**Background**

A small rehabilitation-equipment firm builds special chairs to order. Its next customer is an elderly resident of a care home who steers well but can no longer get up from a seat alone. The firm needs a powered wheelchair whose seat also helps the rider to stand. One chair is made a year.

**Goals**

- Carry a 100 kg rider at 5 km/h or more on the level, and start and stop on a 1:10 ramp without going over backwards.
- Slope the seat forward by at least 30 degrees, under the rider's control, within 20 seconds. The rider needs a handhold all the way up, and the chair must neither roll nor tip forward.
- Cover 10 km on one charge.
- Leave the floor in front of the seat clear when a carer helps with a transfer.
- Let a carer push the chair when the battery is flat.
- Drive from the right hand. A small screen and a few large buttons sit at the left, with a stop that works even if the software hangs.

**Constraints**

- At most 1,000 mm long and 950 mm wide, for the home's wide ward doors.
- At most 65 kg without the rider.
- 24 V supply, 500 W of drive power.
- Static loads: 760 N down on an armrest, 500 N on one foot support, 300 N rearward on the back.
- Smooth floors and dry paved paths; spilled drinks and daily wiping.
- The finished chair should sell for about €15,000, with no later chairs to share any tooling.
- The maker has a general workshop for metal, plastics, textiles and electronics, with outside suppliers for casting, moulding, gear cutting, coating and trade wheelchair parts.

# The design

**Rolling and rising**

The chair has two jobs. Rolling, it carries 100 kg of rider and about 56 kg of itself, 1,530 N in all. On a 1:10 ramp the slope takes 152 N and rolling about 31 N. At a 197 mm tyre radius that is 183 × 0.197 / 2 = 18 N m per drive wheel. Rising, the rider's weight moves forward until it is on the feet, and that case shapes the front of the chair.

I first consider converting a folding chair. Its cross brace would run through the space where the batteries and electronics have to go, and two seat hinges need a frame that keeps them in line. So the chassis is a rigid weldment of 20 × 20 × 1.5 steel tube, with a double-railed ladder on each side. One tube size, sawn square, also suits the price. The seat hinges sit almost over the front uprights, and the rear buffers stand 34 mm from the rear uprights' centres, so a seated rider's weight goes nearly straight down.

**Getting the seat up**

The seat hinges at its front edge and tips. An upright actuator under each lifting point would be the simplest drive. But that point is at x = 136, and between the drive motor and the post there is only 17 mm for a 33 mm tube. Instead, each actuator lies level along a middle rail and pulls the foot of a 237 mm link, which stands up and lifts the seat.

The worst moment is the start. The rider's 981 N acts about 193 mm behind the hinge, and with the seat's own weight that makes 203 N m. Each 1,500 N actuator pulls 114.5 mm below the hinge, giving 172 N m, or 343 N m for the pair. At the top the links stand steeply and each rod needs only about 110 N. The 120 mm stroke gives 34 degrees, at 7.5 mm/s in 16 s. The screws lock themselves, so the seat stays where it stops.

The weak point is the rod. It has no track, so it takes the link's side load: about 490 N each at the start, 138 mm out from the housing, or 67 N m. A rider who sits further back could raise the side load to an estimated 640 N. A bent rod would drop the rider, so the rod's end needs a track under it. The middle rail cannot simply run on forward: the actuator's nose hangs 1 mm below its top, and the link's round end lies level with the rod's underside. A shoe or roller, its height setting and the track's front support have to be worked out; the stock actuator still needs a loaded life test.

The armrests are fixed to the seat. Fixed to the chassis, they would be left some 200 mm behind the rising rider. Near the front of a raised pad the hand is 120 mm ahead of the hinge, so leaning there pulls the links upward. A 30 × 3 steel strap holds each actuator down on its rail. The back stays on the chassis, because on the seat it would push the rider's trunk forward.

**Feet on the floor, not on the chair**

A rider standing on hanging footplates puts 981 N about 200 mm ahead of the castors at their rearmost. The chair could hold that 200 N m only if its own centre of mass lay over the rear axle. So each footplate carries a wedge, and a slim 250 N actuator in the leg sets it on the floor. The seat rises only with both wedges down, and the wheels turn only with both lifted.

Leg rests at 45 degrees would take the chair past 1,000 mm, so they rake 16 degrees. Each swings 80 degrees outward once a plunger is lifted. With 500 N at 97 mm to the side, the 11 mm square rod sees 48,500 / 222 = 220 MPa, and about 50 MPa more because the load also sits 22 mm ahead of the rod's guide. That suits 42CrMo4. The footplate is milled from acetal, because printed ears could split between layers and a mould would never pay for one pair.

**Drive**

A motor in line with the axle would reach x = −51 and run into the rear post, whose face is at −42. I put it 72 mm ahead of the axle and 43 mm above, where it passes between the rails, and join it with two spur stages: 88/14 × 84/14 = 37.7. A 250 W motor at 3,000 rpm gives 0.8 N m, so about 27 N m reaches the wheel after losses, against the 18 needed. The wheel turns at 80 rpm, or 5.9 km/h. At the 60 N m peak the last mesh carries 1,143 N on 14 mm of face, roughly 190 MPa at the tooth root, so the layshafts, with their pinions, and the gears are case-hardened 16MnCr5. The axle is 42CrMo4 in 6003 and 6203 bearings. Cases and lids are milled 6061.

A spring-applied 3 N m brake holds 113 N m at each wheel; the ramp asks for 15. Its hand lever latches open for pushing. Small wheels behind the rear posts catch the chair after 13 degrees of backward tip, and keep about 24 mm of clearance at the foot of a 1:10 ramp.

**Power, leads and controls**

Two 12.8 V, 20 Ah lithium iron phosphate batteries hold 512 Wh. Lead-acid blocks of that capacity would add about 7 kg, where the mass limit leaves only 6 to 9. The lithium pair stands in a folded steel cradle behind the front uprights. The board, driver, contactor and breaker lie in a covered tray under the seat, and every lead through its end walls has a sealing grommet. The arm buttons' leads run inside the arm tubes, and the foot leads under the stays. The red stop button breaks the contactor and relay coils directly, and a watchdog opens the same circuit.

Wheels, castors, actuators, arm pads and tube fittings are bought. The joystick shells are resin prints; the console, leg blocks and wedges are PETG.

**Building and servicing it**

The chassis is welded and coated first, then takes the empty tray. Gearboxes are closed on the bench. Each goes on from outside, motor first through its plate, with the lead in a notch. Actuators, wheels, batteries and boards follow, then back, seat, leg rests and controls. Four screws hold the tray's cover, which comes off with the seat removed and the arm buttons' leads detached from their buttons. One keeper screw from below releases a leg rest, but its lead has to be freed from its plug in that tray first, and drawn out through the grommet. Shims at the seat hinge take up welding error.

**Check against the brief**

- Rider 100 kg: met by calculation for drive and lifting force; missed for the seat actuators' rods, which need their tracks and then the life test.
- Speed: met, 5.9 km/h. Ramp: met on torque and holding; backward stability isn't shown. At their 60 N m peak the wheels push with 609 N, and the spring brakes can stop a reversing chair with about 1,150 N if the tyres grip. Limits for both have to be worked out from the loaded chair's centre of mass, then tested.
- Seat slope and time: met for the seat itself, 34 degrees in 16 s; met by calculation after driving, when the wedges have to be lowered first. From the top of their stroke that would take 15 s, and 30 degrees takes 12 s more. So the control lifts the wedges for 6 s only, and 6 + 12 = 18 s. At 6 mm/s along the raked leg that is 35 mm up, and a 1:10 ramp rises 25 mm between the castors and the wedges' front edges, so timing and clearance are both to be tested. The armrests follow all the way.
- No rolling or forward tipping while standing: brakes and wedges provide for it; to be tested with a rider.
- 10 km: to be tested. Rolling drag alone, with half the energy lost, takes about 17 Wh/km.
- Clear floor for transfers: met only between the castors; they and the rail ends stay up to 100 mm ahead of the seat, and the larger castors needed for sills will reach further. Is that room enough for the carer?
- Large buttons: met on the console, where caps of 12 mm would be hard to hit. Its five caps are 30 mm across and 6 mm apart, in two columns on the 72 mm front. The two buttons at the arms' ends still have caps of about 12 mm, and must get larger ones too.
- Right-hand driving, left-hand screen, hard-wired stop: met. Pushing by hand: the levers free both brakes, but the carer's effort is still to be measured, as the motors, turned through 37.7:1, add their drag to the 31 N of rolling. If the battery dies with the wedges down, the footplates have to be folded up before the chair is pushed. The rider's feet could then drag, so the control stops driving and rising at 5% charge, or 26 Wh. Lowering the seat and lifting the wedges take under 1 Wh of that. Left switched on, the electronics would use up the rest in about 2.5 h, so the horn warns. The gauge reads only the voltage, so this setting is to be tested.
- Length: met, 870 mm with the footplates lowered. Width: met, about 840 mm over joystick pod and screen. The side arms cost this width, and the chair will not pass a narrow room door.
- Mass: estimated at 56 kg, or 59 kg by adding up the groups; to be weighed.
- 24 V and 500 W: met, with two 250 W motors.
- Armrest, 760 N: to be tested. A load near the front pulls about 460 N on the rear elbow, which grub screws would hold by friction alone. A slip means a fall, so two M5 bolts cross the elbow and its tubes.
- Foot support, 500 N: to be tested; a full step on it: missed. It is not designed for the 1,000 N of ISO 7176-8. A rider can step on it with all 981 N, which would put about 530 MPa on the rod alone, so the whole leg rest must be reworked for that load. With the wedges lifted, such a step would also tip the chair forward, so a label on each leg rest says to lower them first.
- Back, 300 N: met by calculation. The S355 tube sees about 256 MPa at its upper bolt hole, even without counting the welded sleeve.
- Spills and daily wiping: to be tested.
- Price: not costed. Stock tube, bought actuators and wheels, and printed or milled parts in place of moulded ones serve it.

The 80 mm castors suit smooth floors and will catch on raised sills; on the paved paths, joints and raised edges may stop them too. That can pitch the rider out, so larger ones, sized to the home's sills and paving, must go under higher front rails. The footplates' heels are only about 45 mm ahead of the present castors' swing, so the leg rests may have to move forward, within the 130 mm of length to spare.

The model that follows does not have the rod tracks, the stronger leg rests, the larger castors or the larger arm-button caps yet. It cannot be released until these, the limits for drive and brakes, and the room for the carer are settled.

design.py (build123d, millimetres) builds the pieces and their assembly, and ends with product, the parts list, where each made piece names the folder of its shop programs. Its other words: bodies: what moves as one, the first standing still; joins: how the copies of a body hold; joints: a tree, each at 0 in the pose drawn; holds_by: the pair that keeps a setting, or hand, or load; stops: copies that meet at the end of a range; loops: pins that close a linkage; couples: gears, screws, belts and cables; rolls: how it runs on the floor; cables: drawn only; order: each copy with the way it comes from, and how far; show: about six seconds of the product at work; along: threaded on before the wire is fixed; bends: pressed aside as the other moves; seat: steadied by a rider; carries: the load of its use; yearly: how many are made in a year; spec: the ratings, loads, sizes and flows of such a product; drives: what moves each axis; tools: tool points with their payload. Part 1 of 5:

FILE: design.py
"""Stand-assist powered wheelchair. X is forward, Y the rider's left; the origin is on the floor under the rear axle."""

import math
from bisect import bisect
from collections import namedtuple
from functools import cache
from itertools import accumulate

from build123d import *


SIDES = (-1, 1)  # the rider's right, then left
UP = (Align.CENTER, Align.CENTER, Align.MIN)
DOWN = (Align.CENTER, Align.CENTER, Align.MAX)
LARGE_WASHER = {5: (5.3, 15, 1.2), 6: (6.4, 18, 1.6)}  # ISO 7093, on tube walls
CLEAR = {3: 3.4, 4: 4.5, 5: 5.5, 6: 6.6, 8: 9}  # clearance holes for metric screws
PILOT = {2.2: 1.7, 2.9: 2.3, 4.2: 3.3}  # pilot holes for tapping screws
SHEET, SEAT_SHEET, PLATE, LUG_T = 1.52, 3.04, 4.76, 6.35  # stock thicknesses
EDGE_BREAK = 0.5  # on cut edges that a hand meets
VENT = 3  # in tubes that welding closes
CRUSH_D, CRUSH_WALL, CRUSH_HOLE = 10, 1.5, 10.1  # sleeves welded through a tube where a bolt clamps it, and dressed flush
END_CAP_HEAD, END_CAP_L = 3, 12
Bore = namedtuple("Bore", "at along d depth pitch", defaults=[0])  # a drilled hole; with a pitch it is tapped


def polar(r, degrees, centre=(0, 0)):
    return centre[0] + r * math.cos(math.radians(degrees)), centre[1] + r * math.sin(math.radians(degrees))


def heading(a, b):
    return math.degrees(math.atan2(b[1] - a[1], b[0] - a[0]))


def corner_angle(a, b, opposite):
    return math.degrees(math.acos((a * a + b * b - opposite * opposite) / (2 * a * b)))


# Chassis: a ladder of square tube on each side, joined by cross bars
TUBE, TUBE_WALL, TUBE_R = 20, 1.5, 2.5
REAR_X, FRONT_X, POST_X, NOSE_X = -52, 342, 150, 441
SIDE_Y, RAIL_GAP = 204, 40
LOW_Z, MID_Z, TOP_Z, BAR_Z, OUTRIGGER_Z = 125, 305, 425, 196, 401
INNER_Y, OUTER_Y = SIDE_Y - (RAIL_GAP + TUBE) / 2, SIDE_Y + (RAIL_GAP + TUBE) / 2
TAIL_X = REAR_X - TUBE / 2
LOWER_RAIL_L = NOSE_X - REAR_X
MIDDLE_RAIL_L = POST_X - REAR_X + TUBE
TOP_RAIL_L = FRONT_X - REAR_X + TUBE
NOSE_L = RAIL_GAP + 2 * TUBE
POST_L = MID_Z - LOW_Z - TUBE
REAR_UPRIGHT_L = TOP_Z - MID_Z - TUBE
FRONT_UPRIGHT_L = TOP_Z - LOW_Z - TUBE
CROSS_BAR_L = 2 * SIDE_Y - TUBE
TAIL_BAR_L = 2 * INNER_Y - TUBE
POD_ARM_L, CONSOLE_ARM_L = 140, 205
ARM_ROOT_Y = SIDE_Y + TUBE / 2

# Rear wheels
TYRE_R, TYRE_W, TREAD_DEPTH, TREAD_BLOCKS, TREAD_GROOVE, TREAD_ZIGZAG, TREAD_SLANT = 197, 54, 2.5, 36, 2.4, (5, 11), 20
AXLE_Z = TYRE_R
RIM_R, BEAD_R, WELL_R, RIM_W, RIM_T = 158, 149, 138, 42, 1.5
DISC_SEAT, DISC_T = 8, 2  # the disc's inner face lies so far outboard of the rim's middle
WINDOWS, WINDOW_R, WINDOW_TURN, WHEEL_TURN = 5, 108, -28, 57
VALVE_D, VALVE_TURN, VALVE_Z, VALVE_LEAN = 6, WINDOW_TURN + 3 * 360 / WINDOWS, -4.5, 8  # it leans outboard, away from the gearbox
HUB_D, HUB_L, HUB_FLANGE_D, HUB_FLANGE_T, HUB_PCD, HUB_RECESS_D, HUB_RECESS = 54, 33, 80, 10, 66, 32, 4
HUB_HOLES = [polar(HUB_PCD / 2, a) for a in range(0, 360, 90)]

# Anti-tip wheels, between two cheeks on each rear post; they meet the floor when the chair has tipped back 13 degrees
TIP_AT, TIP_D, TIP_W, TIP_SLEEVE_D = (-215, 70), 50, 18, 10
CHEEK_T, CHEEK_EYE_R, CHEEK_LAP, CHEEK_ROOT_Z, CHEEK_KNEE = 2.66, 12, 15, (140, 200), [(-165, 100), (-190, 128)]

# Gearbox, in its own frame: the axle is the z axis, z = 0 the motor plate's outer face
PLATE_Y = OUTER_Y + TUBE / 2 + PLATE
PINION_TEETH, FIRST_TEETH, AXLE_TEETH = 14, 88, 84
FIRST_MODULE, AXLE_MODULE, SHIFT, BACKLASH = 1, 1.25, 0.3, 0.06
FIRST_RATIO, AXLE_RATIO = FIRST_TEETH / PINION_TEETH, AXLE_TEETH / PINION_TEETH
FIRST_CENTRES = FIRST_MODULE * (PINION_TEETH + FIRST_TEETH) / 2
AXLE_CENTRES = AXLE_MODULE * (PINION_TEETH + AXLE_TEETH) / 2
MOTOR_AT = (72, 43)
LAY_AT = polar(AXLE_CENTRES, heading((0, 0), MOTOR_AT) - corner_angle(AXLE_CENTRES, math.hypot(*MOTOR_AT), FIRST_CENTRES))
GEAR_ROOM = [((0, 0), 55), (LAY_AT, 47), (MOTOR_AT, 35)]  # the room is the hull of these circles
CASE_WALL, CASE_FLOOR, CASE_H, LID_T, LID_BOSS_D, LID_H = 10, 12, 39, 11, 54, 21
LID_SCREWS = [polar(GEAR_ROOM[k][1] + CASE_WALL / 2, a, GEAR_ROOM[k][0]) for k, a in ((0, 120), (0, 185), (0, 250), (1, -50), (2, 15), (2, 95))]
LID_DOWELS = [polar(GEAR_ROOM[k][1] + CASE_WALL / 2, a, GEAR_ROOM[k][0]) for k, a in ((0, 150), (1, -15))]
LID_THREAD, DOWEL_D, DOWEL_L, DOWEL_DEPTH = 12, 4, 12, 6
DOWEL_SLOT = (DOWEL_D + 1, DOWEL_D + 0.03)  # the first dowel locates the lid; the second only clocks it, in a slot that points at the first
LID_SINK_D, LID_SINK = 7.5, 4.5  # the screws' heads lie below the lid's face, which the tyre's valve passes
CASE_SCREWS = [(-30, 35), (-30, -35), (30, -42), (88, -28)]
INNER_BEARING, OUTER_BEARING, LAY_BEARING = (17, 35, 10), (17, 40, 12), (10, 26, 8)  # 6003, 6203, 6000
AXLE_RELIEF_D, LAY_RELIEF_D, LAY_RELIEF, LID_LIP_D = 28, 20, 1, 24
LEAD_IN, END_FLOAT = 0.5, 0.2
SEAL_D, SEAL_OD, SEAL_W, SEAL_GAP = 20, 35, 7, 0.5
AXLE_D, AXLE_SEAT_D, AXLE_COLLAR_D, AXLE_COLLAR, AXLE_THREAD = 17, 20, 23, 2, 22
LAY_SEAT_D, LAY_COLLAR_D = 12, 13
SEAT_PRESS, GEAR_PRESS, HUB_PLAY, END_PLATE_D, END_PLATE_T = 0.01, 0.02, 0.02, 30, 3.42
GEAR_GAP, FIRST_W, AXLE_GEAR_W, FIRST_BOSS_D, AXLE_BOSS_D, GEAR_HUB_D = 1, 10, 14, 15, 24, 31
FIRST_TOP = CASE_FLOOR + GEAR_GAP + FIRST_W
AXLE_GEAR_Z = FIRST_TOP + GEAR_GAP
AXLE_SEAT_Z = (CASE_FLOOR + AXLE_COLLAR, CASE_H - GEAR_GAP / 2)
GEAR_HUB_L = AXLE_GEAR_Z - AXLE_SEAT_Z[0]
SLEEVE_Z = CASE_H + OUTER_BEARING[2]
HUB_Z = CASE_H + LID_H + 1
AXLE_START, AXLE_END = CASE_FLOOR - INNER_BEARING[2], HUB_Z + HUB_L - HUB_RECESS - 1
LAY_START, LAY_END = CASE_FLOOR - LAY_BEARING[2], CASE_H + LAY_BEARING[2]
Key = namedtuple("Key", "width length z shaft seat way")  # DIN 6885 A: its middle, and the depths in shaft and hub
LAY_KEY, GEAR_KEY, HUB_KEY = Key(4, 10, 17.5, LAY_SEAT_D, 2.5, 1.8), Key(6, 22, 26, AXLE_SEAT_D, 3.5, 2.8), Key(5, 25, 75, AXLE_D, 3, 2.3)
HUB_KEY_TURNS = (0, 180)
WHEEL_Z = HUB_Z + HUB_FLANGE_T - DISC_SEAT
MOTOR_D, MOTOR_L, SPIGOT_D, SPIGOT_L, MOTOR_SHAFT_D, MOTOR_SEAT = 102, 86, 30, 3, 10, 6.5
MOTOR_SCREWS, MOTOR_PLAY = [polar(26, a) for a in (0, 120, 240)], 0.6
MOTOR_LEAD_TURN, LEAD_NOTCH_W, LEAD_NOTCH_L = -35, 12, 18  # the lead leaves the motor's side, and passes the plate in a notch as the gearmotor goes in
BRAKE_D, BRAKE_L, BRAKE_DISC, BRAKE_PLATE, BRAKE_HUB_D = 76, 32, 6, 5, 22
BRAKE_SCREWS = [polar(31, a) for a in (0, 120, 240)]
BRAKE_RING_D, BRAKE_STOP, RELEASE_SWING = (54, 70), 20, 30  # the hand release turns on this ring; its stop and its swing are in degrees
RELEASE_L, RELEASE_W, RELEASE_T, RELEASE_GRIP, RELEASE_SLOT = 130, 10, 3, (40, 16, 7), 38
CAP_D, CAP_L, CAP_WALL, ENCODER_BOSS, ENCODER_PITCH = 94, 50, 2.5, 7, 20
CAP_SCREWS = [polar(42.5, a) for a in (45, 135, 225, 315)]
MOTOR_TAIL = MOTOR_L + BRAKE_L + 2
MOTOR_PLATE_X = (TAIL_X, POST_X - 15)

# Castors
CASTOR_X, CASTOR_D, CASTOR_W, CASTOR_TRAIL, CASTOR_TURN = 390, 80, 28, 30, (22, 70)
CASTOR_PLATE, CASTOR_T, CASTOR_HOLES, CASTOR_PAD, CASTOR_PAD_T = (95, 70), 2.5, (76, 50), (104, 72), 7.94
CASTOR_RACE, CASTOR_RACE_H, CASTOR_HUB, CASTOR_CORE_D = 68, 14.5, 36, 52
CASTOR_BOLTS = [(a * CASTOR_HOLES[0] / 2, b * CASTOR_HOLES[1] / 2) for a in SIDES for b in SIDES]
CASTOR_H = LOW_Z - TUBE / 2 - CASTOR_PAD_T

# Seat and its linkage
SEAT_TUBE, SEAT_Z, SEAT_X, SEAT_W = 25, 472.5, (-58, 361), 468
SEAT_L, SEAT_TOP, SEAT_UNDER = SEAT_X[1] - SEAT_X[0], SEAT_Z + SEAT_TUBE / 2, SEAT_Z - SEAT_TUBE / 2
SEAT_MID_X, SEAT_RAIL_Y = sum(SEAT_X) / 2, (SEAT_W - SEAT_TUBE) / 2
SEAT_PLATE_W, SEAT_PLATE_R, SEAT_RIVET_Y, RIVET_HOLE = 430, 6, 170, 4.1
BOSS_D, BOSS_L, BOSS_THREAD, LUG_W, LINK_LUG_W, LINK_W = 22, 30, 15, 24, 16, 20
HINGE_X, HINGE_Z, LINK_X = 344, TOP_Z + (TUBE + BOSS_D) / 2, 136
SEAT_BARS_X = (SEAT_X[0] + SEAT_TUBE / 2, LINK_X, SEAT_X[1] - SEAT_TUBE / 2)
SEAT_RIVETS = [(x, s * SEAT_RIVET_Y) for x in SEAT_BARS_X for s in SIDES]
BLIND_RIVET_D, BLIND_RIVET_GRIP, BLIND_RIVET_BULB, BLIND_RIVET_MANDREL = 4, SEAT_SHEET + TUBE_WALL, 5.8, 2.45  # as set
BLIND_RIVET_HEAD, BLIND_RIVET_RIM, BLIND_RIVET_CROWN, BLIND_RIVET_SINK = 8.4, 0.59, 1.7, 0
PIN_D, PIN_L, PIN_THREAD, BUSH_D, BUSH_L, BUSH_FLANGE, BUSH_PLAY = 8, 8, 11, 10, 7.5, 1, 0.25
SHIM_D, SHIM_T, SHIMS = 14, 1, 2  # so many on each side of a hinge bush; they change sides to take up the width of the two weldments
SHIM_PACK = SHIMS * SHIM_T
HINGE_PIN_L = PIN_L + 2 * SHIM_PACK
BOSS_Y = SEAT_W / 2 - LUG_T - BUSH_FLANGE - BUSH_PLAY - SHIM_PACK
RAM_TUBE, RAM_ROD, RAM_MOTOR, RAM_OFFSET, RAM_STROKE = 33, 20, 38, 43, 120  # the stroke tips the seat 34 degrees
RAM_X, RAM_Y, RAM_Z = REAR_X + 2, (SEAT_W + PIN_L) / 2, MID_Z + (TUBE + RAM_TUBE) / 2
RAM_EYE, RAM_W, RAM_R = PIN_D + 0.2, 30, 6
HOLD_X, HOLD_W, HOLD_T, HOLD_GAP, HOLD_TAIL = 80, 30, 3, RAM_W + 0.4, 10  # the strap that holds each ram down on its rail
HOLD_DROP = RAM_Z + RAM_TUBE / 2 - MID_Z
HOLD_HOLE = Bore((0, HOLD_GAP / 2 + HOLD_T, -HOLD_DROP), (0, -1, 0), CLEAR[6], HOLD_GAP + 2 * HOLD_T)
RAM_GEAR, RAM_MOTOR_END, RAM_BODY, ROD_X, ROD_TIP = (14, 56), 162, 256, 344, 18
LINK_L = math.dist((ROD_X, RAM_Z), (LINK_X, HINGE_Z))
BUFFER_D, BUFFER_THREAD, BUFFER_Y, BUFFER_H = 20, 7, 170, SEAT_UNDER - TOP_Z - TUBE / 2

# Armrests
ARM_D, ARM_WALL, ARM_Z, ARM_POSTS_X, ARM_END_X = 25, 2, 706, (-2, 177), 366
BLOCK_L, BLOCK_W, BLOCK_Z, BLOCK_FLOOR, BLOCK_BOLT_Z = 32, 34, (453, 503), 6, 475
SADDLE, SADDLE_T, SADDLE_PLAY, POST_PLAY, BLOCK_DRAIN = 16, 10, 0.4, 0.2, 18
ARM_Y, ARM_FOOT_Z = (SEAT_W + BLOCK_W) / 2, BLOCK_Z[0] + BLOCK_FLOOR
FITTING_D, FITTING_L, FITTING_STOP, GRUB_AT, GRUB_L = 28, 32, 14, 24, 5
ELBOW_SEATS = {-1: ARM_D / 2 + GRUB_L - 0.45, 1: FITTING_D / 2}  # how far inboard of the tube's axis the elbow bolts' heads sit, on each side
ARM_POST_L, ARM_START_X = ARM_Z - FITTING_STOP - ARM_FOOT_Z, ARM_POSTS_X[0] + FITTING_STOP
ARM_TUBE_L = ARM_END_X - ARM_START_X
PAD_W, PAD_SCREWS_X, PAD_SPACER = 48, (78, 285), (5.3, 8, 25)
PAD_SPACER_TOP = math.sqrt((ARM_D / 2 - ARM_WALL) ** 2 - (PAD_SPACER[1] / 2) ** 2)  # it bears inside the tube's upper wall
PAD_ROWS = [(20, 8, 28), (52, 0, 28), (105, 0, 28), (155, 0, 29), (205, 0, 32), (255, 0, 36), (295, 0, 39), (322, 2, 38), (340, 10, 33)]  # x, narrowing, top
ARM_GROMMET = (5, 8, ARM_WALL + 0.6)  # bore, hole and groove
PLUG_L, PLUG_HEAD, PLUG_D, PLUG_HEAD_D = 10, 3, ARM_D - 2 * ARM_WALL - 0.3, ARM_D
BUTTON_D, BUTTON_PITCH, BUTTON_BARREL_L, PANEL_PLAY, PANEL_NUT = 12, 0.75, 12, 0.4, 3
WIDE_BUTTON_D, WIDE_CAP_D = 16, 30  # on the console
PANEL_NUT_FLATS = {12: 15, 16: 19, 24: 30}

# Back
CANE_D, CANE_WALL, CANE_BEND, CANE_LEAN, CANE_FOOT_Z, CANE_KNEE_Z, CANE_L = 22, 2.5, 55, 4.5, 320, 465, 420
CANE_X, CANE_BOLTS_Z = TAIL_X - CANE_D / 2, (345, 395)
SLING_T, SLING_Z, SLING_NOTCH, SLING_NOTCH_IN, SLING_TAIL, SLING_BOLTS = 2, (16, 398), (234, 280), 45, 22, (124, 208, 311)
CUSHION_W, CUSHION_H, CUSHION_R, CUSHION_T, BINDING = 216, 162, 75, 5, 7

# Leg rests; lengths along the leg count down from the corner of the hanger's centre line
SOCKET_X, SOCKET_D, SOCKET_BORE, SOCKET_Z = 388, 25, 19, (288, 383)
HANGER_D, HANGER_WALL, HANGER_BEND, HANGER_Z, HANGER_TAIL, HANGER_REACH, LEG_RAKE = 22, 2, 55, 397, 16, 81, 16
HANGER_L, STAY_Z, STAY_START, LATCH_AT, SWING = 170, 300, 19, 37, 80
LATCH_D, LATCH_PITCH, LATCH_THREAD, LATCH_PIN, LATCH_LIFT, LUG_PLAY = 12, 1.5, 20, 6, 6, 0.8
LATCH_LAND, LATCH_RAMP, LATCH_RAMP_L, LATCH_HEAD_X = 8, 25, 8, (27, 45)  # the lug's ramps lift the index pin as the hanger shuts
WEB_NOTCH = (2, 28)  # keeps the socket's weld above the shoe
STAY_L = HANGER_REACH + (HANGER_Z - STAY_Z) * math.tan(math.radians(LEG_RAKE)) - STAY_START
PIVOT_PLAY, PIVOT_L, PIVOT_SPIGOT_D, PIVOT_THREAD, KEEPER_L = 0.3, 70.5, 10, 15, 30  # the pin ends above the shoe, which goes in after welding and coating
PIVOT_COLLAR = HANGER_Z - HANGER_D / 2 - SOCKET_Z[1]
SHOE_D, SHOE_PLUG_L, SHOE_PLAY, SHOE_RIVET_D, SHOE_RIVET_AT = 36, 9.5, 0.15, 3, 23.6
LATCH_NUT_D, LATCH_NUT_L = 17, 17  # a barrel nut inside the stay takes the plunger's thread
LEG_BLOCK, LEG_BLOCK_AT = 28, (148, 192)
STEP_LABEL = (24, 38, 0.2)  # on the block's outer face
LEG_LEAD_AT, LEG_LEAD_SLOT = HANGER_L + 5, 5  # the actuator's lead slides up a slot in the block's rear face
LEG_SCREWS = [(1, 159), (-1, 159), (1, 181)]  # front or back, and how far down; the upper two pin hanger and actuator together
FOOT_BODY, FOOT_BODY_AT, FOOT_MOTOR_D, FOOT_ROD, FOOT_ROD_R = 18, (45, 239), 17.6, 11, 1
FOOT_STROKE, FOOT_DOWN, FOOT_GUIDE = 90, 24, 62  # at the lower end switch the wedge stands on a level floor, and so much of the rod is still guided
ROD_COLLAR, ROD_PLAY, ROD_PIN_D, ROD_PIN_L, ROD_PIN_Z = (15, 5), 0.1, 4, 24, 9  # the rod runs through the knuckle and is pinned in it
ROD_PIN_WALL, ROD_PIN_CHAMFER, ROD_PIN_SLOT = 0.8, 0.75, 0.48  # ISO 8752
ANKLE_AT, ANKLE_IN, KNUCKLE, KNUCKLE_TOP, KNUCKLE_BEVEL = 338, 10, (26, 30, 30), 16, 5
KNUCKLE_UNDER = KNUCKLE_TOP - KNUCKLE[2]
SOLE_X, SOLE_Y, SOLE_DROP, SOLE_T, EAR_L, EAR_TOP, EAR_PLAY, FOLD = (-64, 56), (-24, 155), 10, 16, 21, 11, 0.25, 90
SOLE_BRIDGE, SOLE_TREAD_Y, SOLE_BEVEL, SOLE_RIB = 8, 87, 8, (5, 62)  # the bridge between the ears ends so far outboard of the hinge
EAR_X, EAR_IN, EAR_R, SOLE_EDGE_R = KNUCKLE[0] / 2 + EAR_L, SOLE_DROP + 2, 6, 2
SOLE_CORNER_R, SOLE_TREAD_R, SOLE_RUN_OUT = 3, 2, 5  # inside corners are round, and the edge's rounding stops short of the ears
FRICTION_WASHER, FRICTION_SEAT = (6.4, 16, 3), 1.9  # squeezed 20 to 28%, it keeps the folded plate up
WEDGE_Y, WEDGE_X, WEDGE_SCREWS = (37, 137), (-58, 46), [(20, 57), (20, 117)]
SOLE_TREAD, SOLE_TREADS_X = (5, 104, 1.5), [x for x in range(-48, 49, 16) if not WEDGE_SCREWS[0][0] - 8 < x < EAR_X]
WEDGE_SEAT, WEDGE_SINK_D = 4, 9  # of the footplate, under the heads of the wedge's screws
WEDGE_Z = FOOT_DOWN * math.cos(math.radians(LEG_RAKE))

# Batteries and the tray under the seat
BATTERY, BATTERY_Z, TERMINAL_Y = (58, 181, 167), 55, 70
CRADLE_T, CRADLE_R, CRADLE_PLAY, CRADLE_FLANGE, CRADLE_EAR, CRADLE_LIP, CRADLE_LEDGE, CRADLE_BOLT_Y = 2.66, 3, 0.8, 26, 40, 16, 20, 108
CRADLE_L, CRADLE_W = 2 * (BATTERY[0] + CRADLE_PLAY) + CRADLE_T, BATTERY[1] + 2 * CRADLE_PLAY  # from the battery bar to the rear wall, and between the side walls
FOAM, FOAM_Y, FOAM_SQUEEZED = (108, 20, 4.5), 60, 3  # presses the batteries up against the straps
CRADLE_X, CRADLE_Z, CRADLE_H = FRONT_X - TUBE / 2, BATTERY_Z - FOAM_SQUEEZED, BATTERY[2] + FOAM_SQUEEZED
STRAP_W, STRAP_Y, STRAP_DROP, STRAP_HOLE = 20, 30, 48, -TUBE - CRADLE_L - CRADLE_LIP + 2
TRAY_X, TRAY_SCREWS_X, TRAY_Z = (-10, 288), (20, 260), TOP_Z - TUBE / 2  # between its walls
TRAY_R, TRAY_WALL, TRAY_WALL_W, TRAY_W, TRAY_WING_SET = 1.5, 40, CROSS_BAR_L - 2, 2 * SIDE_Y + TUBE - 2, 4
COVER_T, COVER_LIP, COVER_PLAY = 1.21, 8, 0.5
COVER_X, COVER_H = (TRAY_X[0] - SHEET - COVER_PLAY, TRAY_X[1] + SHEET + COVER_PLAY), TRAY_WALL + COVER_PLAY - TUBE
GROMMETS = {6: 3, 8: 5, 10: 6, 12: 8, 14: 9}  # each hole, and the lead that its grommet seals on
Port = namedtuple("Port", "wall y z hole")  # where a lead passes the tray's rear (0) or front (1) wall
SIDE_PORTS = {"motor": Port(1, 84, 428, 12), "foot": Port(1, 158, 441, 6), "arm": Port(1, 112, 441, 6), "drive": Port(0, 72, 426, 8), "ram": Port(0, 172, 432, 8)}
PORTS = {
    "plus": Port(1, -135, 431, 10), "minus": Port(0, -6, 439, 10), "pod": Port(1, -20, 429, 14), "console": Port(1, 22, 427, 8),
    **{(name, s): port._replace(y=s * port.y) for s in SIDES for name, port in SIDE_PORTS.items()},
}
HORN, HORN_AT, HORN_LUGS, HORN_LUG_T, HORN_NECK_D = (20, 22, 8), (64, -178), [(-14, 0), (14, 0)], 2, 8
BOARD, BOARD_AT, BOARD_T, BOARD_INSET, BOARD_HOLE, STANDOFF_D, STANDOFF_L = (130, 110), (190, 0), 1.6, 5, 3.2, 4.2, 8
PLUGS = {"supply": (-56, -27), "coil": (-58, -6), "horn": (-58, 8), "driver": (-58, 24), "pod": (55, PORTS["pod"].y), "console": (55, PORTS["console"].y)}  # on the control board
SIDE_PLUGS, SIDE_PLUG_Y, PLUG_H = {"drive": -38, "ram": -14, "foot": 12, "arm": 34}, 47, 7
BOARD_HOLES = [(a * (BOARD[0] / 2 - BOARD_INSET), b * (BOARD[1] / 2 - BOARD_INSET)) for a in SIDES for b in SIDES]
DRIVER_AT, CONTACTOR_AT, BREAKER_AT, UNIT_FOOT = (62, 0), (70, -120), (235, -135), 4
DRIVER_HOLES = [(a * 32, b * 52) for a in SIDES for b in SIDES]
SWITCHGEAR_HOLES, RESET_D = [(0, b * 26) for b in SIDES], 7
MOTOR_LEAD_D, MOTOR_TIE_Z, POD_TIE_Y = 8, 268, -112
CLIP_Z, CLIP_D, CLIP_W, CLIP_T, CLIP_REACH = 375, 3, 10, 1.2, 9.5  # a P-clip for the foot actuator's lead, inboard of each front upright

# Joystick pod, in the frame of its seam
POD_Y, POD_PITCH, POD_WALL, STAND, STAND_FLANGE, STAND_WAIST, STAND_R, STAND_BOLT_Y = -317, 11, 2.5, (22, 72, 50), 6, 26, 11, 29
POD_ROWS = [(6, -41, 41, -45, 26, 2.7, 0), (66, -44, 44, -49, 26, 2.9, 0), (92, -45, 45, -46, 20, 3, 0), (122, -42, 42, -32, 15, 3, 0), (148, -38, 38, -20, 12, 3, 0), (180, -35, 35, -14, 11, 3, 0)]
POD_DOMES = (42, 19)
POD_SLANT = 61  # each shell is built turned so far, as it fits the resin printer
POD_FOOT, POD_FLOOR = Pos(52, 0, -50) * Rot(0, POD_PITCH, 0), 5
POD_SCREWS, POD_NOSE_SCREWS, POD_SEAM = [(32, -22), (32, 22), (104, -30), (104, 30)], [(149, -28), (149, 28)], (0.8, 1.5)
POD_FLUTES, POD_FLUTE_PITCH, POD_FLUTE, POD_FLUTE_Y = 4, 13, (4.5, 26), 34
POD_FLUTE_BACK = ((POD_FLUTES - 1) * POD_FLUTE_PITCH + POD_FLUTE[0] + 2 * POD_WALL, 20, POD_FLUTE[1] + POD_WALL)  # thickens the wall behind the flutes
POD_VENTS, POD_VENT_PITCH, POD_VENT, POD_VENT_X = 5, 8, (11, 2.5), 160
STICK_SEAT, STICK_BARREL, STICK_TILT = Pos(66, 0, 27) * Rot(0, POD_PITCH, 0), 24, 18
STICK_BARREL_L, STICK_FLAT, STICK_PANEL, BUTTON_PANEL = 16, 11, 10, 8  # the flat on the barrel keeps the stick's forward
POD_BUTTON = Location(Plane((86, -45, -20), x_dir=(1, 0, 0), z_dir=(0, -1, 0)))
POD_SOCKET, SOCKET_BARREL, SOCKET_PANEL, POD_PANEL = Pos(121, 0, -33) * Rot(0, 155, 0), 16, 3, 6
POD_LEAD_Z, POD_LEAD_D, GROMMET_D = -18, 9, 12
POD_TAIL = Pos(10, 0, POD_LEAD_Z) * Rot(0, -90, 0)
KEYPAD, KEYPAD_X, KEYPAD_Z, KEYPAD_FILM, KEY_BOARD, KEY_HEIGHT = (52, 48), 138, 16, 0.15, (44, 40), 5.2
KEYS, LAMPS = [(x, y) for x in (-14, -2) for y in (-11, 11)], [(16, y) for y in (-8, 0, 8)]
KEY_BOARD_HOLES, KEY_BOARD_HOLE, KEY_PLUG, KEY_HOLE, LAMP_HOLE = [(9, -15), (9, 15)], 2.7, (-8, 0), 10.5, 3

# Console, in its own frame: the buttons face -x
MAST_D, MAST_WALL, MAST_Y = 19, 2, 405
CONSOLE, CONSOLE_Z, CONSOLE_TURN, CONSOLE_WALL, CONSOLE_LID = (76, 72, 135), 710, 64, 4, 3
CLAMP, CLAMP_COLLAR, CLAMP_SCREW_Y, CLAMP_BOLT = (44, 60, 8), (30, 34), 23, 22
MAST_L = CONSOLE_Z - CLAMP[2] - OUTRIGGER_Z - TUBE / 2
CONSOLE_BUTTONS = {"Yellow": (18, 94), "Black": (-18, 94), "Blue": (18, 22), "Green": (-18, 58), "Stop": (18, 58)}
LID_POSTS = [(b * (CONSOLE[1] / 2 - 6), z) for b in SIDES for z in (6, CONSOLE[2] - 6)]
CONSOLE_LEAD, CONSOLE_BRANCH_Z = (0, -24), 16
MONITOR_AT, MONITOR_BASE, MONITOR_SCREEN, MONITOR_LEAN, MONITOR_SCREWS = (10, -13), (96, 98, 14), (12, 96, 68), 18, [(20, -18), (20, 18)]
COMPUTER, COMPUTER_HOLES, COMPUTER_BOSS = (30, 65), [(b * 11.5, CONSOLE[2] / 2 + h * 29) for b, h in ((-1, -1), (1, 1))], 7.5
MAST_TIES_Z, MAST_LEAD_TURN, STAY_TIE_AT, LEG_TIE_AT = (490, 602), 75, 80, 122

# Holes in the tubes; each tube lies along x with its middle at the origin


def across(x, d, size=TUBE, way="z", one_wall=False, pitch=0, off=0):
    """A hole square through a tube at x; it enters from +y or +z."""
    at, along = ((x, off, size / 2), (0, 0, -1)) if way == "z" else ((x, size / 2, off), (0, -1, 0))
    return Bore(at, along, d, size / 4 if one_wall else size, pitch)


VENTED = [across(0, VENT, one_wall=True)]
TOP_RAIL_HOLES = [across(x - (REAR_X + FRONT_X) / 2, PILOT[4.2]) for x in TRAY_SCREWS_X]
RAM_RAIL_HOLES = [across(HOLD_X - (REAR_X + POST_X) / 2, CRUSH_HOLE, way="y")]
FRONT_UPRIGHT_HOLES = [across(CLIP_Z - (LOW_Z + TOP_Z) / 2, CLEAR[4], way="y")]
REAR_UPRIGHT_HOLES = [across(z - (MID_Z + TOP_Z) / 2, CRUSH_HOLE) for z in CANE_BOLTS_Z]
REAR_BAR_HOLES = [across(s * BUFFER_Y, CRUSH_HOLE) for s in SIDES]
BATTERY_BAR_HOLES = [across(s * CRADLE_BOLT_Y, CRUSH_HOLE) for s in SIDES] + [across(s * STRAP_Y, PILOT[4.2], one_wall=True) for s in SIDES]
POD_ARM_HOLES = [across(-POD_Y - ARM_ROOT_Y - POD_ARM_L / 2 + s * STAND_BOLT_Y, CRUSH_HOLE) for s in SIDES]
CONSOLE_ARM_HOLES = [across(MAST_Y - ARM_ROOT_Y - CONSOLE_ARM_L / 2, VENT, one_wall=True)]
SEAT_BAR_HOLES = [across(s * SEAT_RIVET_Y, RIVET_HOLE, SEAT_TUBE, one_wall=True) for s in SIDES]


def seat_rail_holes(s):
    return [across(-s * (x - SEAT_MID_X), CRUSH_HOLE, SEAT_TUBE, "y", off=BLOCK_BOLT_Z - SEAT_Z) for x in ARM_POSTS_X]


ARM_POST_HOLES = [across(BLOCK_BOLT_Z - ARM_FOOT_Z - ARM_POST_L / 2, CLEAR[6], ARM_D, "y")]
REAR_ARM_POST_HOLES = ARM_POST_HOLES + [across(ARM_POST_L / 2 + FITTING_STOP - GRUB_AT, CLEAR[5], ARM_D, "y")]  # an elbow bolt
ARM_MID_X = (ARM_START_X + ARM_END_X) / 2
ARM_TUBE_HOLES = [
    *[across(x - ARM_MID_X, d, ARM_D, one_wall=one_wall) for x in PAD_SCREWS_X for d, one_wall in ((CLEAR[5], False), (PAD_SPACER[1] + 0.1, True))],
    across(ARM_POSTS_X[1] - ARM_MID_X, ARM_GROMMET[1], ARM_D, one_wall=True),  # the button's lead
    across(ARM_POSTS_X[0] + GRUB_AT - ARM_MID_X, CLEAR[5], ARM_D, "y"),  # an elbow bolt
]
ARM_BLOCK_HOLES = [Bore((0, -BLOCK_W / 2, BLOCK_BOLT_Z - ARM_FOOT_Z), (0, 1, 0), CLEAR[6], BLOCK_W)]
STAND_HOLES = [Bore((0, s * STAND_BOLT_Y, z), (0, 0, way), CLEAR[5], STAND_FLANGE + 1) for s in SIDES for z, way in ((0, 1), (STAND[2], -1))]
MAST_HOLES = [across(MAST_L / 2 + CLAMP[2] - CLAMP_BOLT, CLEAR[4], MAST_D)]
STAY_HOLES = [across(LATCH_AT - STAY_START, LATCH_D + 0.5, HANGER_D), across(SHOE_RIVET_AT - STAY_START, SHOE_RIVET_D + 0.1, HANGER_D, "y")]
LATCH_NUT_HOLES = [across(0, LATCH_D, LATCH_NUT_D, pitch=LATCH_PITCH)]
STAY_NOTCH = Bore(tuple((Pos(STAY_L, 0, 0) * Rot(0, -LEG_RAKE, 0) * Pos(0, 0, HANGER_D)).position), tuple(-Plane(Rot(0, -LEG_RAKE, 0)).z_dir), HANGER_D + 0.04, 2 * HANGER_D)
LINK_LUG_H = SEAT_UNDER - HINGE_Z + LUG_W / 2 - 2
LINK_LUG_HOLES = [Bore((0, LINK_LUG_W / 2, 0), (0, -1, 0), 6, LINK_LUG_W, 1)]
ROD_PIN_HOLE = Bore((KNUCKLE[0] / 2, 0, ROD_PIN_Z), (-1, 0, 0), ROD_PIN_D, KNUCKLE[0])
KNUCKLE_HOLES = [Bore((KNUCKLE[0] / 2, ANKLE_IN, 0), (-1, 0, 0), 6.2, KNUCKLE[0]), ROD_PIN_HOLE]
EAR_HOLES = [Bore((EAR_X, 0, 0), (-1, 0, 0), 6.4, 2 * EAR_X), Bore((EAR_X, 0, 0), (-1, 0, 0), 11.5, 5)]

# Frames that pieces are placed in
LEG = Pos(HANGER_REACH, 0, HANGER_Z) * Rot(0, -LEG_RAKE, 0)  # in the hanger's frame, whose origin is under the socket
BACK = Pos(0, 0, CANE_KNEE_Z) * Rot(0, -CANE_LEAN, 0)  # in the back frame's own frame
HANGER_CORNERS = [(-HANGER_TAIL, 0, HANGER_Z), (HANGER_REACH, 0, HANGER_Z), tuple((LEG * Pos(0, 0, -HANGER_L)).position)]
CANES = [[(0, s * SIDE_Y, CANE_FOOT_Z), (0, s * SIDE_Y, CANE_KNEE_Z), tuple((BACK * Pos(0, s * SIDE_Y, CANE_L)).position)] for s in SIDES]
BACK_CORNERS = CANES[0] + CANES[1][::-1]
POD = Pos(FRONT_X, POD_Y, OUTRIGGER_Z + TUBE / 2 + STAND[2]) * POD_FOOT.inverse()
DESK = Pos(FRONT_X, MAST_Y, CONSOLE_Z) * Rot(0, 0, CONSOLE_TURN)


def facing(at, way, x_dir=None):
    """A place whose z axis points the given way."""
    return Location(Plane(at, x_dir=x_dir or ((0, 1, 0) if abs(way[0]) > 0.9 else (1, 0, 0)), z_dir=way))


def lying(at, way, top):
    """A tube's place: it runs the given way, and its +z side looks to top."""
    return Location(Plane(at, x_dir=way, z_dir=top))


def handed(points, hand):
    return [(x, hand * y) for x, y in points]


def drive(s):
    return Pos(0, s * PLATE_Y, AXLE_Z) * Rot(-s * 90, 0, 0)


def in_mesh(turn, teeth, at, other_teeth, other_at):
    """The turn at which a second gear meshes with one that stands at turn."""
    line = heading(at, other_at)
    return line + 180 + 180 / other_teeth - (turn - line) * teeth / other_teeth


def axle(s):
    return drive(s) * Rot(0, 0, -s * WHEEL_TURN)


def layshaft(s):
    at = handed([LAY_AT], -s)[0]
    return drive(s) * Pos(*at) * Rot(0, 0, in_mesh(-s * WHEEL_TURN, AXLE_TEETH, (0, 0), PINION_TEETH, at))


def motor(s):
    return drive(s) * Pos(*handed([MOTOR_AT], -s)[0])


def rotor(s):
    lay, at = handed([LAY_AT, MOTOR_AT], -s)
    return motor(s) * Rot(0, 0, in_mesh(in_mesh(-s * WHEEL_TURN, AXLE_TEETH, (0, 0), PINION_TEETH, lay), FIRST_TEETH, lay, PINION_TEETH, at))


def tail(s):
    """The motor's rear face; z points inboard."""
    return motor(s) * Pos(0, 0, -MOTOR_L) * Rot(180, 0, 0)


def tip_axle(s):
    return Pos(TIP_AT[0], s * SIDE_Y, TIP_AT[1]) * Rot(90, 0, 0)


def castor(s):
    return Pos(CASTOR_X, s * SIDE_Y, CASTOR_H)


def fork(s):
    return castor(s) * Rot(0, 0, CASTOR_TURN[s > 0])


def castor_axle(s):
    return fork(s) * Pos(CASTOR_TRAIL, 0, CASTOR_D / 2 - CASTOR_H) * Rot(90, 0, 0)


def ram(s):
    return Pos(RAM_X, s * RAM_Y, RAM_Z)


def hanger(s):
    return Pos(SOCKET_X, s * SIDE_Y, 0)


def leg(s, down=0):
    return hanger(s) * LEG * Pos(0, 0, -down)


def ankle(s):
    return leg(s, ANKLE_AT) * Pos(0, -s * ANKLE_IN, 0)


def arm(s, x, z=ARM_Z):
    return Pos(x, s * ARM_Y, z)


def console_button(name):
    return DESK * facing((-CONSOLE[0] / 2, *CONSOLE_BUTTONS[name]), (-1, 0, 0))


# Features that many pieces share


def drill(bores):
    for bore in bores:
        with Locations(facing(bore.at, bore.along)):
            Cylinder(bore.d / 2, bore.depth, align=UP, mode=Mode.SUBTRACT)


def pockets(points, d, low, high, mode=Mode.SUBTRACT):
    """Upright rounds from low to high at each of the points."""
    with Locations(*[(x, y, low) for x, y in points]):
        Cylinder(d / 2, high - low, align=UP, mode=mode)


def lead_in(points, d, z, way=1):
    """Chamfers the mouth of upright holes, in a face at z that looks up (1) or down (-1)."""
    with Locations(*[Pos(x, y, z) * Rot(90 - 90 * way, 0, 0) for x, y in points]):
        Cone(d / 2 - LEAD_IN, d / 2 + LEAD_IN, 2 * LEAD_IN, align=DOWN, mode=Mode.SUBTRACT)


def rounds(points, d, low, high):
    pockets(points, d, low, high, Mode.ADD)


def slab(x, y, z, mode=Mode.ADD):
    """A box between the given limits."""
    with Locations([tuple(sum(pair) / 2 for pair in (x, y, z))]):
        Box(*(abs(b - a) for a, b in (x, y, z)), mode=mode)


def turned(*outline):
    """A body of revolution about z, from its (radius, z) outline."""
    with BuildPart() as part:
        with BuildSketch(Plane.XZ):
            with BuildLine():
                Polyline(*outline, close=True)
            make_face()
        revolve(axis=Axis.Z)
    return part.part


def sector(r, degrees, low, high, mode):
    """A wedge about +x that reaches past the radius r."""
    with BuildSketch(Plane.XY.offset(low)) as wedge:
        Polygon((0, 0), polar(2 * r, -degrees / 2), polar(2 * r, degrees / 2), align=None)
    extrude(wedge.sketch, high - low, mode=mode)


def hull_path(circles, more=0):
    """The hull of circles that follow each other anticlockwise: (start, end, centre, radius) of each arc."""
    normals = [heading(a, b) - math.degrees(math.acos((r - q) / math.dist(a, b))) for (a, r), (b, q) in zip(circles, circles[1:] + circles[:1])]
    return [(polar(r + more, normals[k - 1], at), polar(r + more, normals[k], at), at, r + more) for k, (at, r) in enumerate(circles)]


def hull(circles, more=0):
    arcs = hull_path(circles, more)
    with BuildSketch() as sketch:
        with BuildLine():
            for (start, end, at, r), following in zip(arcs, arcs[1:] + arcs[:1]):
                CenterArc(at, r, heading(at, start), (heading(at, end) - heading(at, start)) % 360)
                Line(end, following[0])
        make_face()
    return sketch.sketch


def square_tube(length, holes=(), size=TUBE, mitred=False):
    with BuildPart() as tube:
        with BuildSketch(Plane.YZ):
            RectangleRounded(size, size, TUBE_R)
            RectangleRounded(size - 2 * TUBE_WALL, size - 2 * TUBE_WALL, TUBE_R - TUBE_WALL, mode=Mode.SUBTRACT)
        extrude(amount=length / 2, both=True)
        if mitred:  # the short side is +y
            for s in SIDES:
                split(bisect_by=Plane((s * (length - size) / 2, 0, 0), z_dir=(-s, -1, 0)))
        drill(holes)
    return tube.part


def round_tube(d, wall, length, holes=()):
    with BuildPart() as tube:
        with BuildSketch(Plane.YZ):
            Circle(d / 2)
            Circle(d / 2 - wall, mode=Mode.SUBTRACT)
        extrude(amount=length / 2, both=True)
        drill(holes)
    return tube.part


def bent_tube(corners, radius, d, wall):
    with BuildPart() as tube:
        with BuildLine() as path:
            FilletPolyline(*corners, radius=radius)
        with BuildSketch(Plane(corners[0], z_dir=Vector(corners[1]) - Vector(corners[0]))):
            Circle(d / 2)
            Circle(d / 2 - wall, mode=Mode.SUBTRACT)
        sweep(path=path.wire())
    return tube.part


def tip_r(module, teeth, shift):
    return module * (teeth / 2 + 1 + shift)


def gear_outline(module, teeth, shift):
    """Involute teeth of 20 degrees; one tooth points along +x."""
    pressure = math.radians(20)
    pitch_r = module * teeth / 2
    base, root, tip = pitch_r * math.cos(pressure), pitch_r - module * (1.25 - shift), tip_r(module, teeth, shift)
    thick = module * (math.pi / 2 + 2 * shift * math.tan(pressure)) - BACKLASH
    low = max(base, root)
    radii = [low + (tip - low) * f for f in (0, 0.15, 0.4, 0.7, 1)]
    rolled = [math.acos(min(base / r, 1)) for r in radii]
    half = [math.degrees(thick / (2 * pitch_r) + math.tan(pressure) - pressure - math.tan(a) + a) for a in rolled]
    edges = []
    for k in range(teeth):
        mid, after = 360 * k / teeth, 360 * (k + 1) / teeth
        rise, fall = ([Vector(polar(r, mid + way * h)) for r, h in zip(radii, half)] for way in (-1, 1))
        edges += [Edge.make_spline(rise), Edge.make_three_point_arc(rise[-1], polar(tip, mid), fall[-1]), Edge.make_spline(fall[::-1])]
        edges.append(Edge.make_three_point_arc(polar(root, mid + half[0]), polar(root, (mid + after) / 2), polar(root, after - half[0])))
        if root < base:
            edges += [Edge.make_line(polar(root, mid - half[0]), rise[0]), Edge.make_line(fall[0], polar(root, mid + half[0]))]
    return Face(Wire(edges))


def keyseat(key):
    """The pocket for a key, on the shaft's +x side."""
    with BuildPart() as seat:
        with BuildSketch(Plane.YZ.offset(key.shaft / 2 - key.seat)):
            with Locations((0, key.z)):
                SlotOverall(key.length, key.width, rotation=90)
        extrude(amount=key.width)
    return seat.part


def keyway(key, low, high, turns=(0,)):
    with Locations(*[Rot(0, 0, turn) * Pos(0, 0, low) for turn in turns]):
        Box(key.shaft / 2 + key.way, key.width, high - low, align=(Align.MIN, Align.CENTER, Align.MIN), mode=Mode.SUBTRACT)


def lug(height, hole):
    """A round-ended lug: its hole is the origin, its welded edge lies at y = height."""
    with BuildPart() as part:
        with BuildSketch():
            Circle(LUG_W / 2)
            Rectangle(LUG_W, height, align=(Align.CENTER, Align.MIN))
            Circle(hole / 2, mode=Mode.SUBTRACT)
        extrude(amount=LUG_T)
    return part.part


# Lofted bodies: rows are (x, y0, y1, z0, z1, fullness, height of the widest line)


def section(x, y0, y1, z0, z1, n, mid, side):
    """The outline across X at x; side 1 or -1 gives only its upper or lower half."""
    y, half, edges = (y0 + y1) / 2, (y1 - y0) / 2, []
    for high in (z1 - mid, z0 - mid):
        turns = [k * math.pi / 400 for k in range(401)]
        rise = [abs(math.sin(t)) ** (2 / n) if 0 < k < 400 else 0 for k, t in enumerate(turns)]
        fine = [Vector(x, y + half * math.copysign(abs(math.cos(t)) ** (2 / n), math.cos(t)), mid + high * r) for t, r in zip(turns, rise)]
        run = [0, *accumulate((b - a).length for a, b in zip(fine, fine[1:]))]
        spots = [(bisect(run, s := run[-1] * k / 12) - 1, s) for k in range(1, 12)]
        points = [fine[0], *(fine[i] + (fine[i + 1] - fine[i]) * ((s - run[i]) / (run[i + 1] - run[i])) for i, s in spots), fine[-1]]
        ways = [Vector(0, 0, way * high).normalized() * (run[-1] / 12) for way in (1, -1)]
        edges.append(Edge.make_spline(points, ways, parameters=list(range(13)), scale=False))
    return Wire([edges[side < 0], Edge.make_line((x, y0, mid), (x, y1, mid))] if side else edges)


def dome(row, depth):
    """Rows that close an end over depth."""
    x, y0, y1, z0, z1, n, mid = row
    return [(x + depth * (1 - math.sqrt(1 - f * f)), y0 * f, y1 * f, mid + (z0 - mid) * f, mid + (z1 - mid) * f, n, mid) for f in (0.12, 0.2, 0.3, 0.4, 0.5, 0.6, 0.7, 0.8, 0.87, 0.93, 0.97, 0.99, 1)]


def even(rows, count=24):
    """Rows at even steps, on curves that pass through the given ones and never overshoot them."""
    steps = [math.hypot(b[0] - a[0], max(abs(v - u) for u, v in zip(a[1:5], b[1:5]))) for a, b in zip(rows, rows[1:])]
    rates = [[(v - u) / h for u, v in zip(a, b)] for a, b, h in zip(rows, rows[1:], steps)]
    slopes = [rates[0], *([2 * p * q / (p + q) if p * q > 0 else 0 for p, q in zip(a, b)] for a, b in zip(rates, rates[1:])), rates[-1]]
    out = []
    for i in range(count):
        s, k = i * sum(steps) / (count - 1), 0
        while k < len(steps) - 1 and s > steps[k]:
            s, k = s - steps[k], k + 1
        t, h = s / steps[k], steps[k]
        out.append([(1 + 2 * t) * (1 - t) ** 2 * a + t * (1 - t) ** 2 * h * p + t * t * (3 - 2 * t) * b + t * t * (t - 1) * h * q for a, b, p, q in zip(rows[k], rows[k + 1], slopes[k], slopes[k + 1])])
    return out


def lofted(rows, ends, wall=0, side=0):
    """A smooth solid through the rows, domed at both ends; with a wall, the room inside it."""
    if wall:
        near = [(rows[max(k - 1, 0)], rows[min(k + 1, len(rows) - 1)]) for k in range(len(rows))]
        rows = [(r[0], *(r[i] + wall * math.hypot(1, (b[i] - a[i]) / (b[0] - a[0])) * (1 if i % 2 else -1) for i in range(1, 5)), *r[5:]) for r, (a, b) in zip(rows, near)]
    first, last = (rows[0][0] + wall, *rows[0][1:]), (rows[-1][0] - wall, *rows[-1][1:])
    rows = even(dome(first, ends[0] - wall) + rows[1:-1] + dome(last, wall - ends[1])[::-1])
    return Solid.make_loft([section(*r[:6], r[6] - side * bool(wall), side) for r in rows])


# Chassis


def make_lower_rail():
    return square_tube(LOWER_RAIL_L)


def make_middle_rail():
    return square_tube(MIDDLE_RAIL_L)


def make_ram_rail():
    return square_tube(MIDDLE_RAIL_L, RAM_RAIL_HOLES)


def make_top_rail():
    return square_tube(TOP_RAIL_L, TOP_RAIL_HOLES)


def make_nose():
    return square_tube(NOSE_L)


def make_spacer():
    return square_tube(RAIL_GAP, VENTED)


def make_post():
    return square_tube(POST_L, VENTED)


def make_rear_upright():
    return square_tube(REAR_UPRIGHT_L, REAR_UPRIGHT_HOLES)


def make_front_upright():
    return square_tube(FRONT_UPRIGHT_L, FRONT_UPRIGHT_HOLES)


def make_front_bar():
    return square_tube(CROSS_BAR_L, VENTED)


def make_rear_bar():
    return square_tube(CROSS_BAR_L, REAR_BAR_HOLES)


def make_battery_bar():
    return square_tube(CROSS_BAR_L, BATTERY_BAR_HOLES)


def make_tail_bar():
    return square_tube(TAIL_BAR_L, VENTED)


def make_pod_arm():
    return square_tube(POD_ARM_L, POD_ARM_HOLES)


def make_console_arm():
    return square_tube(CONSOLE_ARM_L, CONSOLE_ARM_HOLES)


def crush_sleeve(length):
    return round_tube(CRUSH_D, CRUSH_WALL, length)


def make_bar_sleeve():
    return crush_sleeve(TUBE)


def make_rail_sleeve():
    return crush_sleeve(SEAT_TUBE)


def make_cane_sleeve():
    return crush_sleeve(CANE_D)


def make_ram_sleeve():
    return crush_sleeve(HOLD_GAP)


def make_mast():
    return round_tube(MAST_D, MAST_WALL, MAST_L, MAST_HOLES)


def make_motor_plate():
    """Joins the outer rails and carries the gearbox; the motor passes through it"""
    with BuildPart() as plate:
        with BuildSketch():
            with Locations((sum(MOTOR_PLATE_X) / 2, (LOW_Z + MID_Z) / 2 - AXLE_Z)):
                RectangleRounded(MOTOR_PLATE_X[1] - MOTOR_PLATE_X[0], MID_Z - LOW_Z + TUBE / 2, 6)
            with Locations(MOTOR_AT):
                Circle((MOTOR_D + MOTOR_PLAY) / 2, mode=Mode.SUBTRACT)
            with Locations(polar(MOTOR_D / 2, MOTOR_LEAD_TURN, MOTOR_AT)):
                SlotOverall(2 * LEAD_NOTCH_L, LEAD_NOTCH_W, rotation=MOTOR_LEAD_TURN, mode=Mode.SUBTRACT)
            with Locations((HOLD_X, MID_Z - AXLE_Z + TUBE / 4)):
                RectangleRounded(TUBE, TUBE + 2, 3, mode=Mode.SUBTRACT)  # for the ram's sleeve and its weld
            with Locations(*CASE_SCREWS):
                Circle(CLEAR[6] / 2, mode=Mode.SUBTRACT)
        extrude(amount=PLATE)
    return plate.part


def make_castor_pad():
    with BuildPart() as pad:
        with BuildSketch():
            RectangleRounded(*CASTOR_PAD, 5)
            with Locations(*CASTOR_BOLTS):
                Circle(3, mode=Mode.SUBTRACT)  # M6
        extrude(amount=CASTOR_PAD_T)
    return pad.part


def make_socket():
    return round_tube(SOCKET_D, (SOCKET_D - SOCKET_BORE) / 2, SOCKET_Z[1] - SOCKET_Z[0])


def make_web():
    long = SOCKET_X - SOCKET_D / 2 - FRONT_X - TUBE / 2
    with BuildPart() as web:
        Box(long, SOCKET_Z[1] - SOCKET_Z[0], PLATE, align=(Align.MIN, Align.MIN, Align.MIN))
        slab((long - WEB_NOTCH[0], long), (0, WEB_NOTCH[1]), (0, PLATE), Mode.SUBTRACT)
    return web.part

def latch_lug_blank():
    (near, far), wide = LATCH_HEAD_X, 2 * (LATCH_LAND + LATCH_RAMP_L)
    with BuildPart() as blank:
        with BuildSketch():
            add(hull([((0, 0), SOCKET_D / 2 - 1), ((near - LATCH_LAND / 2, 0), LATCH_LAND - 0.5)]))
            Rectangle(far, 2 * LATCH_LAND, align=(Align.MIN, Align.CENTER))
            with Locations((near, 0)):
                RectangleRounded(far - near, wide, 1.5, align=(Align.MIN, Align.CENTER))
            for x, d in ((0, PIN_D), (LATCH_AT, LATCH_PIN)):
                with Locations((x, 0)):
                    Circle((d + LUG_PLAY) / 2, mode=Mode.SUBTRACT)
        extrude(amount=PLATE)
    return blank.part


def make_latch_lug():
    """Closes the socket's foot, and takes the keeper pin and the index pin; it is tacked with the shut hanger as its jig, and welded from below only."""
    edge, fall = LATCH_LAND + LATCH_RAMP_L, LATCH_RAMP_L * math.tan(math.radians(LATCH_RAMP))
    with BuildPart() as part:
        add(latch_lug_blank())
        with BuildSketch(Plane.YZ.offset(LATCH_HEAD_X[0])):
            Polygon((LATCH_LAND, PLATE), (edge, PLATE - fall), (edge, PLATE), align=None)
            mirror(about=Plane.YZ)
        extrude(amount=LATCH_HEAD_X[1] - LATCH_HEAD_X[0], mode=Mode.SUBTRACT)
    return part.part


def make_hinge_boss():
    """Tapped M6 for the seat's shoulder screw."""
    r, c = BOSS_D / 2, 0.5
    return turned((2.5, 0), (r, 0), (r, BOSS_L - c), (r - c, BOSS_L), (3, BOSS_L), (3, BOSS_L - BOSS_THREAD), (2.5, BOSS_L - BOSS_THREAD))


def make_ram_lug():
    return lug(RAM_TUBE / 2, RAM_EYE)


def make_tip_cheek():
    """Lapped on a side of the rear post; y is the height."""
    lap, (low, high), (inner, outer) = TAIL_X + CHEEK_LAP, CHEEK_ROOT_Z, CHEEK_KNEE
    with BuildPart() as cheek:
        with BuildSketch() as outline:
            with BuildLine():
                eye = CenterArc(TIP_AT, CHEEK_EYE_R, 155, 160)
                Polyline(eye @ 1, inner, (TAIL_X - CHEEK_LAP, low), (lap, low), (lap, high), (TAIL_X - CHEEK_LAP, high), outer, eye @ 0)
            make_face()
            fillet(outline.vertices().filter_by(lambda v: TIP_AT[0] + CHEEK_EYE_R < v.X < TAIL_X), 30)
            with Locations(TIP_AT):
                Circle(CLEAR[6] / 2, mode=Mode.SUBTRACT)
        extrude(amount=CHEEK_T, dir=(0, 0, 1))
    return cheek.part


# Gearbox; the left case and lid mirror the right ones


def gear_case():
    with BuildPart() as case:
        extrude(hull(GEAR_ROOM, CASE_WALL), CASE_H)
        extrude(Pos(0, 0, CASE_FLOOR) * hull(GEAR_ROOM), CASE_H, mode=Mode.SUBTRACT)
        pockets([(0, 0)], INNER_BEARING[1], AXLE_START, CASE_FLOOR)
        pockets([(0, 0)], AXLE_RELIEF_D, 0, CASE_FLOOR)
        pockets([LAY_AT], LAY_BEARING[1], LAY_START, CASE_FLOOR)
        pockets([LAY_AT], LAY_RELIEF_D, LAY_START - LAY_RELIEF, CASE_FLOOR)
        pockets([MOTOR_AT], SPIGOT_D, 0, CASE_FLOOR)
        motor_screws = [(MOTOR_AT[0] + x, MOTOR_AT[1] + y) for x, y in MOTOR_SCREWS]
        pockets(motor_screws, CLEAR[5], 0, CASE_FLOOR)
        pockets(motor_screws, 10, MOTOR_SEAT, CASE_FLOOR)
        pockets(CASE_SCREWS, 6, 0, CASE_FLOOR)
        pockets(LID_SCREWS, 4, CASE_H - LID_THREAD, CASE_H)
        pockets(LID_DOWELS, DOWEL_D, CASE_H - DOWEL_DEPTH, CASE_H)
        lead_in([(0, 0)], INNER_BEARING[1], CASE_FLOOR)
        lead_in([LAY_AT], LAY_BEARING[1], CASE_FLOOR)
        lead_in([MOTOR_AT], SPIGOT_D, 0, -1)
    return case.part


def gear_lid():
    """Its inner face is z = 0."""
    with BuildPart() as lid:
        extrude(hull(GEAR_ROOM, CASE_WALL), LID_T)
        rounds([(0, 0)], LID_BOSS_D, 0, LID_H)
        pockets([(0, 0)], OUTER_BEARING[1], 0, OUTER_BEARING[2] + END_FLOAT)
        pockets([(0, 0)], SEAL_OD, 0, OUTER_BEARING[2] + SEAL_GAP + SEAL_W)
        pockets([(0, 0)], LID_LIP_D, 0, LID_H)
        pockets([LAY_AT], LAY_BEARING[1], 0, LAY_BEARING[2] + END_FLOAT)
        pockets([LAY_AT], LAY_RELIEF_D, 0, LAY_BEARING[2] + END_FLOAT + LAY_RELIEF)
        pockets(LID_SCREWS, CLEAR[4], 0, LID_T)
        pockets(LID_SCREWS, LID_SINK_D, LID_T - LID_SINK, LID_T)
        pockets(LID_DOWELS[:1], DOWEL_D, 0, LID_T)
        with BuildSketch():
            with Locations(LID_DOWELS[1]):
                SlotOverall(*DOWEL_SLOT, rotation=heading(*LID_DOWELS))
        extrude(amount=LID_T, mode=Mode.SUBTRACT)
        lead_in([(0, 0)], OUTER_BEARING[1], 0, -1)
        lead_in([LAY_AT], LAY_BEARING[1], 0, -1)
    return lid.part


def mirrored(part):
    with BuildPart() as other:
        add(part)
        mirror(about=Plane.XZ, mode=Mode.REPLACE)
    return other.part


def make_right_gear_case():
    return gear_case()


def make_left_gear_case():
    return mirrored(gear_case())


def make_right_gear_lid():
    return gear_lid()


def make_left_gear_lid():
    return mirrored(gear_lid())


def make_axle():
    r, seat, end, collar, c = (AXLE_D + SEAT_PRESS) / 2, (AXLE_SEAT_D + GEAR_PRESS) / 2, (AXLE_D - HUB_PLAY) / 2, AXLE_COLLAR_D / 2, 0.6
    low, high = AXLE_SEAT_Z
    with BuildPart() as shaft:
        add(turned((0, AXLE_START), (r - c, AXLE_START), (r, AXLE_START + c), (r, CASE_FLOOR), (collar, CASE_FLOOR), (collar, low), (seat, low), (seat, high), (r, high), (r, HUB_Z), (end, HUB_Z), (end, AXLE_END - c), (r - c, AXLE_END), (0, AXLE_END)))
        pockets([(0, 0)], 8, AXLE_END - AXLE_THREAD, AXLE_END)
        add([keyseat(GEAR_KEY), *[Rot(0, 0, turn) * keyseat(HUB_KEY) for turn in HUB_KEY_TURNS]], mode=Mode.SUBTRACT)
    return shaft.part


def make_layshaft():
    r, seat, collar, c, top = (LAY_BEARING[0] + SEAT_PRESS) / 2, (LAY_SEAT_D + GEAR_PRESS) / 2, LAY_COLLAR_D / 2, 0.5, CASE_H - GEAR_GAP
    with BuildPart() as shaft:
        add(turned((0, LAY_START), (r - c, LAY_START), (r, LAY_START + c), (r, CASE_FLOOR), (seat, CASE_FLOOR), (seat, top), (collar, top), (collar, CASE_H), (r, CASE_H), (r, LAY_END - c), (r - c, LAY_END), (0, LAY_END)))
        extrude(Pos(0, 0, FIRST_TOP) * gear_outline(AXLE_MODULE, PINION_TEETH, SHIFT), top - FIRST_TOP, dir=(0, 0, 1))
        add(keyseat(LAY_KEY), mode=Mode.SUBTRACT)
    return shaft.part
